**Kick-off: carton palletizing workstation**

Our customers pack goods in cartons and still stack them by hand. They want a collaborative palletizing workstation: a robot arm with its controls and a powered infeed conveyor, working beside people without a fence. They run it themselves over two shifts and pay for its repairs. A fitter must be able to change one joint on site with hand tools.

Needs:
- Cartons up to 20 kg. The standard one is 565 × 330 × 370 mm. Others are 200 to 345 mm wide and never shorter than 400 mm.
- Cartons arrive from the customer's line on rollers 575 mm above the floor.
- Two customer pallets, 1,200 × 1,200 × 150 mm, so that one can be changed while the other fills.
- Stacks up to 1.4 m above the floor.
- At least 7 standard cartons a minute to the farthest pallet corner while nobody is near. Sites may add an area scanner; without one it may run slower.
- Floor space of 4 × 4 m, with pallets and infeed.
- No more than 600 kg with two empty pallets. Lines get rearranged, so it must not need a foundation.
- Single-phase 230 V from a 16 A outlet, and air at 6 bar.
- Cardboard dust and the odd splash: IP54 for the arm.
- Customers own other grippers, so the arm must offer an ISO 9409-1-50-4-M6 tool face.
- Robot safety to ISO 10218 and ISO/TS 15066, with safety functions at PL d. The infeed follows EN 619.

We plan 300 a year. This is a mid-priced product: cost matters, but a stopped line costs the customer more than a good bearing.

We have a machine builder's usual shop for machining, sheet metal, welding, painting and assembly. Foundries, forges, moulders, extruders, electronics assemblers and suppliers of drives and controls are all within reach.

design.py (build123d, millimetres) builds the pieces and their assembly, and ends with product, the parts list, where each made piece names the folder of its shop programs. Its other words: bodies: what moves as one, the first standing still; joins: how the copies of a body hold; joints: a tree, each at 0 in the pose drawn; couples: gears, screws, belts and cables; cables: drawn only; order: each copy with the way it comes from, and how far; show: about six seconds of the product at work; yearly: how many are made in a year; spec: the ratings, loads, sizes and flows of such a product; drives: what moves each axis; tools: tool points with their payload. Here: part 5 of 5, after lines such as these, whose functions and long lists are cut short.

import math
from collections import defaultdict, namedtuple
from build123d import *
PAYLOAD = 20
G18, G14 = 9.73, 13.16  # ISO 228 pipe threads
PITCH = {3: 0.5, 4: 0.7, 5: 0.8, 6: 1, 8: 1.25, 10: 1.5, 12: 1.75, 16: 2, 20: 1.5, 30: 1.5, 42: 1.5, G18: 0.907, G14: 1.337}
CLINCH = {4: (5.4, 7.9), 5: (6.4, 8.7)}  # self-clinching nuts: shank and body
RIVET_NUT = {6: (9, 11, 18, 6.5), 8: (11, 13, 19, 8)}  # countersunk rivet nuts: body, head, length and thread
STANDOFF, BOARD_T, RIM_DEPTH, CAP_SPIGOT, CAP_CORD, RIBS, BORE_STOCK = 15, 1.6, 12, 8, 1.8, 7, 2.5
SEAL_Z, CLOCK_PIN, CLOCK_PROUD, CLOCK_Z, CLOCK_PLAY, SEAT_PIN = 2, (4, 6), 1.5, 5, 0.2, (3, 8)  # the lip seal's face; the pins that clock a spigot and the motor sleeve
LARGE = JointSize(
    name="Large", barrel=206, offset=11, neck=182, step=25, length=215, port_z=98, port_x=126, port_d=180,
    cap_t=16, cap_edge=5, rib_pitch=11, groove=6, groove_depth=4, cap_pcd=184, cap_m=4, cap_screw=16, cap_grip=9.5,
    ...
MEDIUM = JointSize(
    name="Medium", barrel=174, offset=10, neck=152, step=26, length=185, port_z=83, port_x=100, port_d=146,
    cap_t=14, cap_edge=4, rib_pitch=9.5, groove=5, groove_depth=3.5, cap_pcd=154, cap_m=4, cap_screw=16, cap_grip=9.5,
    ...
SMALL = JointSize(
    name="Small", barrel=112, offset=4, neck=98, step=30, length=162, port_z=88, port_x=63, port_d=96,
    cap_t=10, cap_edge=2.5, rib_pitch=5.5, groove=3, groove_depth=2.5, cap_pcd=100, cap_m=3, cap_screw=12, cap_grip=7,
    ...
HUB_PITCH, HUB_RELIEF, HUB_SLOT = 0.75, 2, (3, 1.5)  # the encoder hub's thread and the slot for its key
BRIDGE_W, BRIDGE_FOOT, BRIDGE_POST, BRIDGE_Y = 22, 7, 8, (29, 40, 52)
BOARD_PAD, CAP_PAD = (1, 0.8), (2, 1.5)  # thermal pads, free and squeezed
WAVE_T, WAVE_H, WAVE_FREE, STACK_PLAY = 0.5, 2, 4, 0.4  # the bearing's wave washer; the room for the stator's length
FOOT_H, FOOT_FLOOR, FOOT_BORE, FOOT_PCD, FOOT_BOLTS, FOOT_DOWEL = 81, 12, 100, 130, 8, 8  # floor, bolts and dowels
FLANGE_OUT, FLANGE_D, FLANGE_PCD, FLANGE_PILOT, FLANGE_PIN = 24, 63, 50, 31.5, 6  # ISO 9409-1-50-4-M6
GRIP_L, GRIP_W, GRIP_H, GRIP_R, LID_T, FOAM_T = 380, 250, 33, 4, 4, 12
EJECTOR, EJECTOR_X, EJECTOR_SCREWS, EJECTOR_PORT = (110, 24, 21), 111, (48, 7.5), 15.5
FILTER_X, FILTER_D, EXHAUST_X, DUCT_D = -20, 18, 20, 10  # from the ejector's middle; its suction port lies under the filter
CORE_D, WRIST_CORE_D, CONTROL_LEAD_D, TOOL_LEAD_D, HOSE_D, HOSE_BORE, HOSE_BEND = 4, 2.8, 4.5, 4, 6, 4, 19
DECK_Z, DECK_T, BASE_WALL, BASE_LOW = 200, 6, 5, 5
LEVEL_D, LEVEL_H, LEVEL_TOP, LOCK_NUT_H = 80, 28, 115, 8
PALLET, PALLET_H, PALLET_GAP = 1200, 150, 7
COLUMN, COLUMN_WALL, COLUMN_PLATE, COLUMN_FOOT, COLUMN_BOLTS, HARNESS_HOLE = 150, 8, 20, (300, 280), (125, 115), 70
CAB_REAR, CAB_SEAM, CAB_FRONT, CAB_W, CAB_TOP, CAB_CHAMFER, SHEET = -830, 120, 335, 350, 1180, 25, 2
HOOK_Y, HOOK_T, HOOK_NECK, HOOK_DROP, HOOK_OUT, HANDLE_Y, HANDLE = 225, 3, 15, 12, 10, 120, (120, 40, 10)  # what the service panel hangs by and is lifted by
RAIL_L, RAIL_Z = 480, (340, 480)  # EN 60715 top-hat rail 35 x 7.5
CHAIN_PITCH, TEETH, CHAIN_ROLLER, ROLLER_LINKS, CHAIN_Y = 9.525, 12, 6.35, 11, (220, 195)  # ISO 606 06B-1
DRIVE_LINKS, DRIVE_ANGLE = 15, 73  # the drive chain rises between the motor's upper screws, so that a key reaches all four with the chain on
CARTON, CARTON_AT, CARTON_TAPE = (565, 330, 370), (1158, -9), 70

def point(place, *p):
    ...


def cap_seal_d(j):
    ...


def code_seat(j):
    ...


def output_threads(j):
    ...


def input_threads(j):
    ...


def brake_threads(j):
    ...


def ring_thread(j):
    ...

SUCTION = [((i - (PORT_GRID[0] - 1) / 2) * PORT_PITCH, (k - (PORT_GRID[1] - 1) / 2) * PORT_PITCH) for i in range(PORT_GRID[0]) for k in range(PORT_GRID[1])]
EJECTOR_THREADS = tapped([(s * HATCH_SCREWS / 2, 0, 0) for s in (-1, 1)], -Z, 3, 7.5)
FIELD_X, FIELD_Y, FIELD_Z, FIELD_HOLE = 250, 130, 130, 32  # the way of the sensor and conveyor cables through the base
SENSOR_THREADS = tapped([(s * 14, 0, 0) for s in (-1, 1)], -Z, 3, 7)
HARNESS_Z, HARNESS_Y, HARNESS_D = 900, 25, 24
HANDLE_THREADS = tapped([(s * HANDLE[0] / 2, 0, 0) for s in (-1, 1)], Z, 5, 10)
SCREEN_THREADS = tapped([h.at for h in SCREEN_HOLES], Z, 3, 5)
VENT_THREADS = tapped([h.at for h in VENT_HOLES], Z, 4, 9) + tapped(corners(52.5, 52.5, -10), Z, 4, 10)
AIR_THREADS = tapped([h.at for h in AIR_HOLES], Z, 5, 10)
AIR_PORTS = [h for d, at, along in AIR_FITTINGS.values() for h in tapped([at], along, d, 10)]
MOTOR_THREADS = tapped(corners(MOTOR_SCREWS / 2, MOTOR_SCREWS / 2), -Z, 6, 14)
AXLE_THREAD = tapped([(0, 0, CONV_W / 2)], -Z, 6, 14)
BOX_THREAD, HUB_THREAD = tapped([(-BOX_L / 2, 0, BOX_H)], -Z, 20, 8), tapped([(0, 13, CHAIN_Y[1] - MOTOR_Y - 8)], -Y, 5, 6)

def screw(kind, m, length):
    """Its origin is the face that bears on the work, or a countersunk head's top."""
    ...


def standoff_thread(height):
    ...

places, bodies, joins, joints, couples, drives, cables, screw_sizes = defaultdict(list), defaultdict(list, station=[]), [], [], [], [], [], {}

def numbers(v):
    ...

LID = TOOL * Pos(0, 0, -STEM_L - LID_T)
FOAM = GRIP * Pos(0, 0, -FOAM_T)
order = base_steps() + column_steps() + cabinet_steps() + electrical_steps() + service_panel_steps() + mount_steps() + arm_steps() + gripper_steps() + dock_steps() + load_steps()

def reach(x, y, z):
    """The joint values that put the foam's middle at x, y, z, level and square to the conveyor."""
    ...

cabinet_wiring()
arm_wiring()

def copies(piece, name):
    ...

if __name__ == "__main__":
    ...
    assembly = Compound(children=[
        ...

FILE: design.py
        *copies(screw("Cap", 4, 10), "Cap screw M4x10"),  # Cap screw M4x10
        *copies(screw("Cap", 4, 40), "Cap screw M4x40"),  # Cap screw M4x40
        *copies(screw("Cap", 6, 20), "Cap screw M6x20"),  # Cap screw M6x20
        *copies(screw("Cap", 6, 35), "Cap screw M6x35"),  # Cap screw M6x35
        *copies(screw("Button", 3, 16), "Button screw M3x16"),  # Button screw M3x16
        *copies(screw("Cap", 3, 14), "Cap screw M3x14"),  # Cap screw M3x14
        *copies(screw("Cap", 4, 16), "Cap screw M4x16"),  # Cap screw M4x16
        *copies(screw("Countersunk", 6, 20), "Countersunk screw M6x20"),  # Countersunk screw M6x20
        *copies(screw("Countersunk", 4, 35), "Countersunk screw M4x35"),  # Countersunk screw M4x35
        *copies(screw("Countersunk", 4, 14), "Countersunk screw M4x14"),  # Countersunk screw M4x14
        *copies(screw("Cap", 3, 35), "Cap screw M3x35"),  # Cap screw M3x35
        *copies(screw("Cap", 5, 16), "Cap screw M5x16"),  # Cap screw M5x16
        *copies(screw("Cap", 5, 25), "Cap screw M5x25"),  # Cap screw M5x25
        *copies(screw("Countersunk", 5, 16), "Countersunk screw M5x16"),  # Countersunk screw M5x16
        *copies(screw("Countersunk", 5, 20), "Countersunk screw M5x20"),  # Countersunk screw M5x20
        *copies(screw("Countersunk", 4, 12), "Countersunk screw M4x12"),  # Countersunk screw M4x12
        *copies(screw("Countersunk", 4, 10), "Countersunk screw M4x10"),  # Countersunk screw M4x10
        *copies(screw("Cap", 3, 10), "Cap screw M3x10"),  # Cap screw M3x10
        *copies(screw("Cap", 3, 30), "Cap screw M3x30"),  # Cap screw M3x30
        *copies(screw("Cap", 4, 12), "Cap screw M4x12"),  # Cap screw M4x12
        *copies(screw("Cap", 3, 20), "Cap screw M3x20"),  # Cap screw M3x20
        *copies(screw("Cap", 3, 12), "Cap screw M3x12"),  # Cap screw M3x12
        *copies(screw("Cap", 6, 12), "Cap screw M6x12"),  # Cap screw M6x12
        *copies(screw("Button", 3, 10), "Button screw M3x10"),  # Button screw M3x10
        *copies(screw("Cap", 6, 16), "Cap screw M6x16"),  # Cap screw M6x16
        *copies(screw("Countersunk", 3, 10), "Countersunk screw M3x10"),  # Countersunk screw M3x10
        *copies(screw("Countersunk", 6, 25), "Countersunk screw M6x25"),  # Countersunk screw M6x25
        *copies(screw("Countersunk", 6, 16), "Countersunk screw M6x16"),  # Countersunk screw M6x16
        *copies(screw("Button", 6, 20), "Button screw M6x20"),  # Button screw M6x20
    ])


# ================================================================ the product
def made(material, finish, *names):
    return {name: {"folder": name.lower().replace(" ", "_"), "material": material, "finish": finish} for name in names}


def bought(what, finish, material, grams, drillings=(), **more):
    threads = [{"male": False, "d": h.d, "pitch": PITCH[h.d], "from": numbers(h.at), "to": numbers(h.at + h.along * h.depth)} for h in drillings]
    return {"bought": what, "finish": finish, "material": material, "grams": grams, **({"threads": threads} if threads else {}), **more}


def thread(male, d, pitch, z0, z1):
    return {"male": male, "d": d, "pitch": pitch, "from": [0, 0, z0], "to": [0, 0, z1]}


def for_panel(what, finish, material, grams):
    return bought(what, finish, material, grams, threads=[thread(True, 22, 1.5, 0, -13)])


def joint_pieces(j):
    gear = f"strain wave reducer, light high-torque hollow unit {j.gear} with crossed roller bearing, {j.ratio} to 1, {j.rated} N m average, {j.peak} N m peak, bore {j.gear_bore}"
    motor = (f"frameless torque motor {j.stator_d} x {j.stack}, bore {j.rotor_bore}, {j.torque} N m at {j.torque / j.torque_constant:.0f} A, "
             f"{j.motor_peak} N m peak at {j.motor_peak / j.torque_constant:.0f} A, wound for {j.motor_rpm} rpm on 48 V, torque constant {j.torque_constant} N m/A rms, with thermistor")
    bearings = {f"{name} {side} ring": bought(f"thin section ball bearing {bore} x {d} x {w}, sealed", "bright steel", "bearing steel", round(bore * (d - bore) * w / share))
                for name, (bore, d, w) in (("bearing", (j.journal, j.bearing_d, j.bearing_w)), ("tube bearing", j.tube_bearing)) for side, share in (("inner", 280), ("outer", 165))}
    brake = f"spring-applied brake {j.brake_torque} N m within 20 %, 48 V {j.brake_watts} W, hollow, bore {j.hub_seat} with a flat"
    hub_thread = (j.tube_seat, HUB_PITCH, j.code_z + HUB_RELIEF, j.code_end)
    pieces = {
        **made("aluminium A356", "aluminium", "housing"),  # the castings are painted metallic silver
        **made(ALUMINIUM, "aluminium", "cap", "motor sleeve", "bearing seat", "rotor ring", "cable tube", *["heat bridge"] * (j is not SMALL)),
        **made("alloy steel 42CrMo4", "blackened steel", "rotor shaft"), **made("stainless steel 303", "bright steel", "encoder hub"),
        "reducer case": bought(gear, "grey steel", "alloy steel", j.gear_grams[0]),
        "reducer output": bought(gear, "bright steel", "bearing steel", j.gear_grams[1], output_threads(j)),
        "wave generator": bought(gear, "bright steel", "alloy steel", j.gear_grams[2], input_threads(j)),
        "stator": bought(motor, "steel", "laminated silicon steel", j.motor_grams[0]),
        "windings": bought(motor, "copper", "copper, potted", j.motor_grams[1]),
        "rotor": bought(motor, "nickel", "steel ring with neodymium magnets", j.motor_grams[2]),
        **bearings,
        "wave washer": bought(f"wave washer for a bearing of {j.bearing_d}, {j.waves} waves, free height {WAVE_FREE}, {j.preload} N at working height {WAVE_H}", "blackened steel", "spring steel", round(j.bearing_d / 30, 1)),
        "brake": bought(brake, "zinc steel", "steel", j.brake_grams[0], brake_threads(j)),
        "brake disc": bought(brake, "dark grey steel", "steel", j.brake_grams[1]),
        "motor encoder ring": bought(f"magnetic encoder ring on a hub, bore {j.hub_seat}, absolute 17 bit", "black steel", "steel", round(j.hub_seat * 0.8), ring_thread(j)),
        "output encoder ring": bought(f"magnetic encoder ring, bore {code_seat(j)}, absolute 20 bit", "black steel", "steel", round(j.tube_seat * 0.7)),
        "encoder head": bought(f"read head for two absolute rings of bore {code_seat(j)} and {j.hub_seat}, 5 V, with a channel for each", "dark green plastic", "PBT-GF30", 9),
        "output seal": bought(f"rotary lip seal {j.seal_bore} x {j.seal_d} x {j.seal_w}, low friction, greased", "black rubber", "rubber NBR", round(j.seal_d * j.seal_w / 28)),
        "cap seal": {"bought": f"ORING {cap_seal_d(j)}x{CAP_CORD}"}}
    pieces["cable tube"]["threads"], pieces["encoder hub"]["threads"] = [thread(True, *hub_thread)], [thread(False, *hub_thread)]
    for entry in pieces.values():
        if "folder" in entry:
            entry["folder"] = f"{j.name.lower()}_{entry['folder']}"
    return {f"{j.name} {name}": entry for name, entry in pieces.items()}


ALUMINIUM, STEEL, BLACK, WHITE = "aluminium 6061-T6", "mild steel S235", "#1c1c1c paint", "#eeeeec paint"
AIR_UNIT, LAMP, ROLLER = "air filter, regulator and lubricator G1/4, 10 bar", "dome signal lamp 24 V 1 W, 50 across", "conveyor roller 50 x 404, sleeved, with a sprung axle and two 06B sprockets of 12 teeth"
COUPLING = f"tool coupling for a bore of {FLANGE_PILOT}, self-closing air passage for a hose of {HOSE_D} and five contacts 24 V 2 A"
GEAR_MOTOR = "induction gear motor 230 V 200 W, 120 rpm, 14 N m, with capacitor and thermal cut-out"
PICK, LIFT, BANK, PLACE = FOAM.position, 260, 8, (-310, -1410, PALLET_H + CARTON[2])  # the carton is banked in the swing; the pallet's far corner is filled first

product = {
    "name": "Collaborative palletizing workstation, 20 kg",
    "yearly": 300,
    "pieces": {
        **joint_pieces(LARGE), **joint_pieces(MEDIUM), **joint_pieces(SMALL),
        **made("aluminium A356", "aluminium", "Elbow adapter"),  # painted like the housings
        **made(ALUMINIUM, "aluminium", "Large output flange", "Medium output flange", "Small output flange", "Tool flange", "Shoulder collar", "Upper collar", "Elbow collar", "Wrist collar"),
        **made(ALUMINIUM, "#161616 anodised", "Upper tube", "Forearm tube", "Foot", "Stem", "Gripper body", "Gripper lid", "Ejector cover", "Mounting plate"), **made(ALUMINIUM, "aluminium", "Ejector tray"),
        **made("FR4", "green", "Large drive board", "Medium drive board", "Small drive board"), **made("aluminium 5052-H32", "aluminium", "Large hose stay", "Small hose stay"),
        **made("rubber NBR", "black rubber", "Gripper gasket", "Ejector gasket"), **made("foam", "black foam", "Foam pad"), **made("HDPE", "#84d66c plastic", "Side guide"),
        **made(STEEL, "#2b2b2a paint", "Deck", "Beam deck", "Side wall", "Cross wall", "Beam rear wall", "Beam front wall", "Beam end", "Column pad", "Rear foot bar", "Front foot bar", "Locator bracket", "Sensor plate", "Sensor holder"),
        **made(STEEL, BLACK, "Column", "Column foot", "Column head"), **made("steel DC01", BLACK, "Junction cover"),
        **made(STEEL, "#c6c7c4 paint", "Locator arm", "Locator toe", "Toe block", "Dock bar", "Dock end", "Dock tie"),
        **made("steel DC01", WHITE, "Near side", "Far side", "Column cover", "Cabinet roof", "Cabinet front", "Service panel", "Panel hook"), **made("galvanised steel DX51D", "zinc steel", "Electrical plate"),
        **made(STEEL, WHITE, "Near leg", "Far leg", "Leg plate", "Leg cap", "Long brace", "Cross brace", "Dock brace", "Near rail", "Far rail", "End stop"),
        **made(STEEL, WHITE, "Motor plate", "Guard end", "Guard floor", "Chain guard", "Chain pan", "Pan end", "Guide arm", "Plate post"), **made("stainless steel 304", "bright steel", "Pick guide", "Guide wing"),
        "Check valve": bought("vacuum check valve insert 12 x 10, ball type, with filter screen", "brass", "brass", 5),
        "Ejector": bought("multi-stage vacuum ejector 24 V 3 W, with bistable valve, blow-off, inlet filter under a screw cap, silencer and dry-contact vacuum switch", "dark grey plastic", "PA6-GF30", 190, EJECTOR_THREADS),
        "Bolt seal": bought("flat sealing ring DIN 7603 6 x 10 x 1, for M6", "copper", "copper", 0.4),
        "Hose elbow": bought(f"push-in swivel elbow for a hose of {HOSE_D}, 10 bar, one leg turning on a ball race, with a mounting ear", "grey plastic", "PBT-GF30", 7),
        **{name: bought(f"hexagon standoff M3 x {h}, male and female", "brass", "brass", h / 5, threads=[thread(True, 3, 0.5, 0, -5.5), thread(False, 3, 0.5, h, h - standoff_thread(h))])
           for name, h in (("Standoff", STANDOFF), ("Short standoff", BRIDGE_POST))},
        **{f"{where} thermal pad": bought(f"self-adhesive insulating thermal gap pad {t} thick, 5 W/mK", "light blue rubber", "silicone", grams)
           for where, t, grams in (("Board", BOARD_PAD[0], 3.8), ("Cap", CAP_PAD[0], 1.6))},
        "Clocking pin": {"bought": "ISO2338 {}x{}".format(*CLOCK_PIN)}, "Sleeve pin": {"bought": "ISO2338 {}x{}".format(*SEAT_PIN)},
        "Foot dowel": {"bought": f"ISO2338 {FOOT_DOWEL}x20"}, "Tool dowel": {"bought": f"ISO2338 {FLANGE_PIN}x10"},
        "Cover spacer": bought("spacer sleeve 10 x 58 for M5", "aluminium", "aluminium", 9),
        "Levelling foot": bought("levelling foot M16, 80 across, 20 kN", "bright steel", "stainless steel 304", 650, threads=[thread(True, 16, 2, LEVEL_H + 6, LEVEL_TOP)]),
        "Lock nut": {"bought": "ISO4035 M16"}, "Guide nut": {"bought": "ISO4032 M4"}, "Pick guide nut": {"bought": "ISO4032 M8"}, "Hinge nut": {"bought": "ISO4032 M6"},
        "Set screw": {"bought": "ISO4026 M5x5"}, "Ring set screw": {"bought": "ISO4026 M3x6"},
        **{f"Clinch nut M{m}": {"bought": f"CLINCH M{m}"} for m in CLINCH},
        **{f"Rivet nut M{m}": bought(f"blind rivet nut M{m}, countersunk head, steel", "zinc steel", "steel", m - 1.5, threads=[thread(False, m, PITCH[m], threaded - length, -length)])
           for m, (_, _, length, threaded) in RIVET_NUT.items()},
        "Cable gland": bought("brass cable gland M20 x 1.5 with an insert for two cables", "nickel", "brass", 32, threads=[thread(True, 20, PITCH[20], 0, -6)]),
        "Deck plug": bought("hole plug 60", "black plastic", "LDPE", 10), "Locator plug": bought("hole plug 24", "light grey plastic", "LDPE", 2),
        **{f"{where} grommet": bought(f"cable grommet for a hole of {d} in plate {t} thick", "black rubber", "rubber EPDM", d / 8)
           for where, d, t in (("Deck", FIELD_HOLE, DECK_T), ("Wall", FIELD_HOLE, BASE_WALL), ("Column", HARNESS_D, COLUMN_WALL))},
        "Tool plug": bought(f"plug of a {COUPLING}", "black plastic", "PBT-GF30", 12), "Tool socket": bought(f"socket of a {COUPLING}", "black plastic", "PBT-GF30", 19),
        "Panel handle": bought(f"bow handle {HANDLE[0]}, M5", "black plastic", "PA6-GF30", 18, HANDLE_THREADS),
        "Earth stud": bought("flanged weld stud M6 x 16 for earth, with toothed lock washer, ring lug and nut", "copper", "mild steel", 8),
        "Photo sensor": bought("diffuse photoelectric sensor 24 V 0.5 W, with brass inserts", "black plastic", "ABS", 30, SENSOR_THREADS),
        "Touchscreen": bought("touchscreen 12 inch, 24 V 12 W, with brass inserts", "black plastic", "PC-ABS V0", 1600, SCREEN_THREADS),
        "Stop button": for_panel("emergency stop button 22 mm, two break contacts, 24 V", "#d01818 plastic", "PA6 V0", 60),
        **{f"{name} button": for_panel(f"push button 22 mm, {colour}, 24 V", f"{colour} plastic", "PA6 V0", 35) for name, colour in (("Start", "green"), ("Reset", "blue"), ("Power", "white"), ("Pause", "grey"))},
        "Main switch": for_panel("rotary main switch, two poles, 230 V 25 A", "light grey plastic", "PA6 V0", 130),
        "Mains inlet": for_panel("locking mains inlet 230 V 16 A with earth", "blue plastic", "PA6 V0", 40),
        "Safety socket": for_panel("socket M12, eight poles, 24 V, for a laser scanner, light curtain or gate switch with two channels", "nickel", "brass", 45),
        "Release switch": for_panel("key switch 22 mm, spring return, two make contacts, 48 V 3 A", "black plastic", "PA6 V0", 65),
        "Lamp base": for_panel(LAMP, "black plastic", "PC V0", 50), "Lamp dome": bought(LAMP, "white plastic", "PC", 15),
        "Bulkhead fitting": for_panel("bulkhead quick coupling 22 mm, self-closing", "chrome", "brass", 110),
        "Panel nut": bought("panel nut M22 x 1.5", "zinc steel", "steel", 9, threads=[thread(False, 22, 1.5, -SHEET, -SHEET - 5)]),
        "Vent": bought("cabinet vent grille 160 with filter mat", "#e0e0d8 plastic", "ABS V0", 170, VENT_THREADS),
        "Fan": bought("fan 120 x 25, 24 V 4 W", "black plastic", "PBT-GF30 V0", 160),
        "Air unit": bought(AIR_UNIT, "#1c3cc0 paint", "aluminium", 620, AIR_THREADS + AIR_PORTS),
        "Air knob": bought(AIR_UNIT, "black plastic", "acetal (POM)", 40, threads=[thread(True, 30, PITCH[30], 0, -8)]),
        "Drip dome": bought(AIR_UNIT, "black plastic", "PC", 4, threads=[thread(True, 12, PITCH[12], 0, -8)]),
        "Oil bowl": bought(AIR_UNIT, "clear", "PC", 40, threads=[thread(True, 42, PITCH[42], 0, -8)]),
        "Filter bowl": bought(AIR_UNIT, "clear", "PC", 40, threads=[thread(True, 42, PITCH[42], 0, -8), thread(False, 10, PITCH[10], 90, 84)]),
        "Air drain": bought(AIR_UNIT, "black plastic", "acetal (POM)", 6, threads=[thread(True, 10, PITCH[10], 0, -6)]),
        "Air elbow": bought("quick coupling G1/4 with swivel elbow for hose 10", "chrome", "brass", 120, threads=[thread(True, G14, PITCH[G14], 0, -9)]),
        "Air gauge": bought("pressure gauge G1/8, 10 bar", "chrome", "brass", 30, threads=[thread(True, G18, PITCH[G18], 0, -7)]),
        "Air outlet": bought(f"push-in fitting R1/4 for hose {HOSE_D}, with hex socket and sealed thread, 10 bar", "nickel", "brass", 14, threads=[thread(True, G14, PITCH[G14], 0, -8)]),
        "Mounting rail": bought(f"top-hat rail 35 x 7.5, {RAIL_L} long", "zinc steel", "steel", 160),
        "Arm supply": bought("enclosed power supply 230 V to 48 V 42 A, 2000 W, 63 A peak, with fan", "aluminium", "aluminium", 3800),
        "Controller": bought("fanless motion controller 24 V 25 W with isolated field bus master", "dark grey paint", "aluminium", 1500),
        "Mains filter": bought("mains filter 230 V 16 A", "zinc steel", "steel", 400),
        "Shunt regulator": bought("shunt regulator 52 V with braking resistor and thermal cut-out, arm terminals 63 A", "aluminium", "aluminium", 800),
        "Breaker": bought("circuit breaker, two poles, 230 V 16 A", "light grey plastic", "PA6 V0", 230),
        "Arm breaker": bought("electronic circuit breaker 48 V DC 30 A, limits at 63 A and trips there in 2 s", "light grey plastic", "PA6 V0", 120),
        "Control supply": bought("rail power supply 230 V to 24 V 5 A", "blue paint", "aluminium", 600),
        "Contactor": bought("contactor 63 A with mirror contact, coil 24 V", "grey plastic", "PA6 V0", 420),
        "Safety relay": bought("configurable safety relay 24 V, PL e, two-channel inputs for stop and protective stop, instant and delayed contacts 48 V 4 A", "yellow plastic", "PA6 V0", 340),
        "Safety controller": bought("two-channel robot safety controller 24 V 8 W, PL d category 3, monitors tool speed, force, tilt and stopping time, with two isolated bus ports, "
                                    "two-channel inputs and outputs", "yellow plastic", "PA6 V0", 520),
        "Fuse terminals": bought("two fuse terminals 48 V 3 A, with through terminals for both buses", "grey plastic", "PA6 V0", 60),
        "Terminal row": bought("row of terminal blocks with earth terminals, 230 V 32 A", "grey plastic", "PA6 V0", 260),
        "Input output module": bought("field bus module, 16 inputs and 16 outputs, 24 V", "light grey plastic", "PC V0", 300),
        "Roller": bought(ROLLER, "black plastic", "steel", 1000), "Roller axle": bought(ROLLER, "zinc steel", "steel", 440, AXLE_THREAD),
        "Roller chain": bought(f"roller chain 06B-1, {2 * ROLLER_LINKS + TEETH} pitches", "grey steel", "steel", 133),
        "Drive chain": bought(f"roller chain 06B-1, {2 * DRIVE_LINKS + TEETH} pitches", "grey steel", "steel", 164),
        "Gear motor": bought(GEAR_MOTOR, BLACK, "aluminium", 7400, MOTOR_THREADS), "Motor shaft": bought(GEAR_MOTOR, "bright steel", "steel", 110),
        "Motor terminal box": bought(GEAR_MOTOR, "light grey plastic", "PA6 V0", 200, BOX_THREAD),
        "Drive sprocket": bought("sprocket 06B-1, 12 teeth, bore 15 with keyway", "grey steel", "steel C45", 80, HUB_THREAD),
        "Pallet": bought("plastic pallet 1200 x 1200 x 150", "#333332 plastic", "HDPE", 16000, prop=True),
        "Carton": bought("carton 565 x 330 x 370; what it holds is the payload", "#c4a878 card", "card", 1100, prop=True),
        **{name: {"bought": size, "finish": "zinc steel"} for name, size in screw_sizes.items()}},
    "bodies": dict(bodies),
    # Every screw of arm, gripper and conveyor is set with thread locker, which also seals those that pass through a housing's wall; no join says so
    "joins": joins, "joints": joints, "couples": couples,
    # With 20 kg under a plumb tool the shoulder holds 635 N m at the pallet's far corner and 740 at full stretch, the elbow 305 at most, the wrist 43.
    # Through gears of 75 % their motors give 738 and 396 N m without a pause. The reducers' ratings are averages over a cycle: to the far corner and back in 7 s
    # the shoulder's cubic mean is 500 N m and its peak 745, the elbow's 180 and 275. The safety controller holds the loaded arm to two limits:
    # Tilt:   the tool stays within 10 degrees of plumb, where the wrist holds 63 N m of its rated 64.
    # Speed:  no faster than a ramp of 0.5 s can stop within the reducers' peaks, so that the arm stands before the brakes close at 0.6 s. In degrees a second:
    #           reach with 20 kg   800  1000  1200  1450  1740
    #           shoulder           120   115    70    35    15
    #           elbow              120   105    85    60    35
    #         The base, and the empty arm, may run at 120 everywhere. A stop at any instant of the 7 s cycle asks 735 N m of the shoulder at most.
    #         Only if power fails do the brakes close on a moving arm: with the strongest springs and the reducers' friction 1536, 768 and 160 N m,
    #         against the reducers' emergency ratings of 1530, 892 and 191. The large brake must be ordered with 9.5 N m at most, which makes 1520.
    "drives": drives,
    "tools": [{"on": "Foam pad-1", "at": numbers(PICK), "payload_kg": PAYLOAD}],

    # Rails:  230 V 16 A from the inlet, by main switch, breaker and filter to the terminal row. Earth goes on to a stud each on the electrical plate,
    #         the deck, the cabinet and the service panel, and with the motor's cable to the conveyor's frame.
    #         48 V 42 A (63 A peak) from the arm supply, in three feeds:
    #         motors: by the arm breaker (30 A, and 63 A for 2 s), contactors 1 and 2 in series and the shunt regulator, to the trunk's red and black cores of
    #           6 mm2. Board 3 feeds the wrists' 2.5 mm2 through a fuse of 15 A. The controller shares the current out among the axes;
    #         logic: by a fuse of 3 A, never switched, so that the encoders and the bus stay alive in a stop;
    #         safe: by a fuse of 3 A and two delayed contacts of the safety relay, for every board's gate drivers and brake (2.1 A in all).
    #         The contactors break plus only, and the trunk's black core is the one return of all three feeds. The grey control lead has six cores and no
    #         return: logic, safe, the drive bus and the safety bus. Both buses are isolated in the cabinet and bear 60 V, so motor current has no way
    #         through the lead; if a black core opens, the boards beyond it go dead and their brakes close. A plug with 120 ohms closes each bus on board 6.
    #         24 V 5 A from the control supply to controller, safety controller, screen, safety relay, field bus module, lamps, sensors and fan.
    # Drives: each joint's board passes trunk and control lead on. It feeds its motor (orange leads: 12, 14 and 18 AWG in FEP), its brake (red lead, fused, behind two
    #         switches) and its encoder head (grey lead, 5 V), and reads the winding's thermistor (white lead). Its second processor, with a regulator,
    #         a reset and the safety bus of its own, reads the output encoder, and can shut the gate drivers and the brake's second switch.
    #         By its shunts the board limits its motor to 45, 27 or 10 A rms, for 2 s. That gives the reducer's peak; the motor's own peak current never flows.
    #         Board 6 also pulses the ejector's valves from a fused 24 V, and reads its vacuum switch, through the tool coupling.
    # Limits: the safety controller gets each joint twice: the motor's angle and current on the drive bus, the output's angle on the safety bus. The reducer's
    #         twist between the two angles is the second measure of torque. On two channels it works out the tool's speed, tilt and contact force, less the
    #         weight of arm and load, and the stopping time. Without a scanner on the safety socket it allows 250 mm/s and 140 N. On a limit passed,
    #         channels that differ or a silent bus, it opens both channels of the safety relay, whatever the motion controller does.
    # Stops:  the stop button, or a scanner or gate on the safety socket, opens both channels of the safety relay. That tells the controller, which ramps the arm
    #         down, and drops contactor 3 of the conveyor. After 0.6 s it opens the safe feed and contactors 1 and 2: no bridge can switch and the brakes close,
    #         whatever the motors feed back. The ejector keeps its grip. The blue button resets it.
    #         Held by its key, the release switch bridges the safe feed while the contactors stay open: the joint chosen on the screen opens its brake,
    #         shorts its motor, and can be pushed slowly away.
    # Others: the field bus module calls contactor 3 through a contact of the safety relay. The other buttons, both lamps and the three sensors are on it.
    # Air:    6 bar from the air unit, through the column and on the axis of each cable tube to the ejector; at each joint a swivel elbow takes the turn.
    #         The ejector lies in a vented tray, so its switch reads the vacuum against the room. The four bulkhead couplings are spares and stay shut.
    "cables": cables,
    "order": order,
    "show": [{"move": reach(PICK.X, PICK.Y, PICK.Z + LIFT), "seconds": 0.8},
             {"move": {**reach(PLACE[0], PLACE[1], PICK.Z + LIFT), "roll": -BANK, "conveyor": -700}, "seconds": 1.6},
             {"move": reach(*PLACE), "seconds": 1.6},
             {"move": reach(PLACE[0], PLACE[1], PICK.Z + LIFT), "seconds": 0.8},
             {"move": {**reach(PICK.X, PICK.Y, PICK.Z + LIFT), "conveyor": -1440}, "seconds": 1.4},
             {"move": reach(*PICK), "seconds": 0.8}],
    "spec": {"grams": 480000,
             "volts": 230, "watts": 2500, "mates": [["Tool flange-1", "PCD 50"]],
             # The 0.6 bar are below the room's pressure, from the foam to the ejector's exhaust
             "flows": [{"of": "air", "bar": 0.6, "in": numbers(point(FOAM, *SUCTION[0], 3)), "out": numbers(point(LID, EJECTOR_X + EXHAUST_X, 0, LID_T - 1)), "bore": 2}]},
}
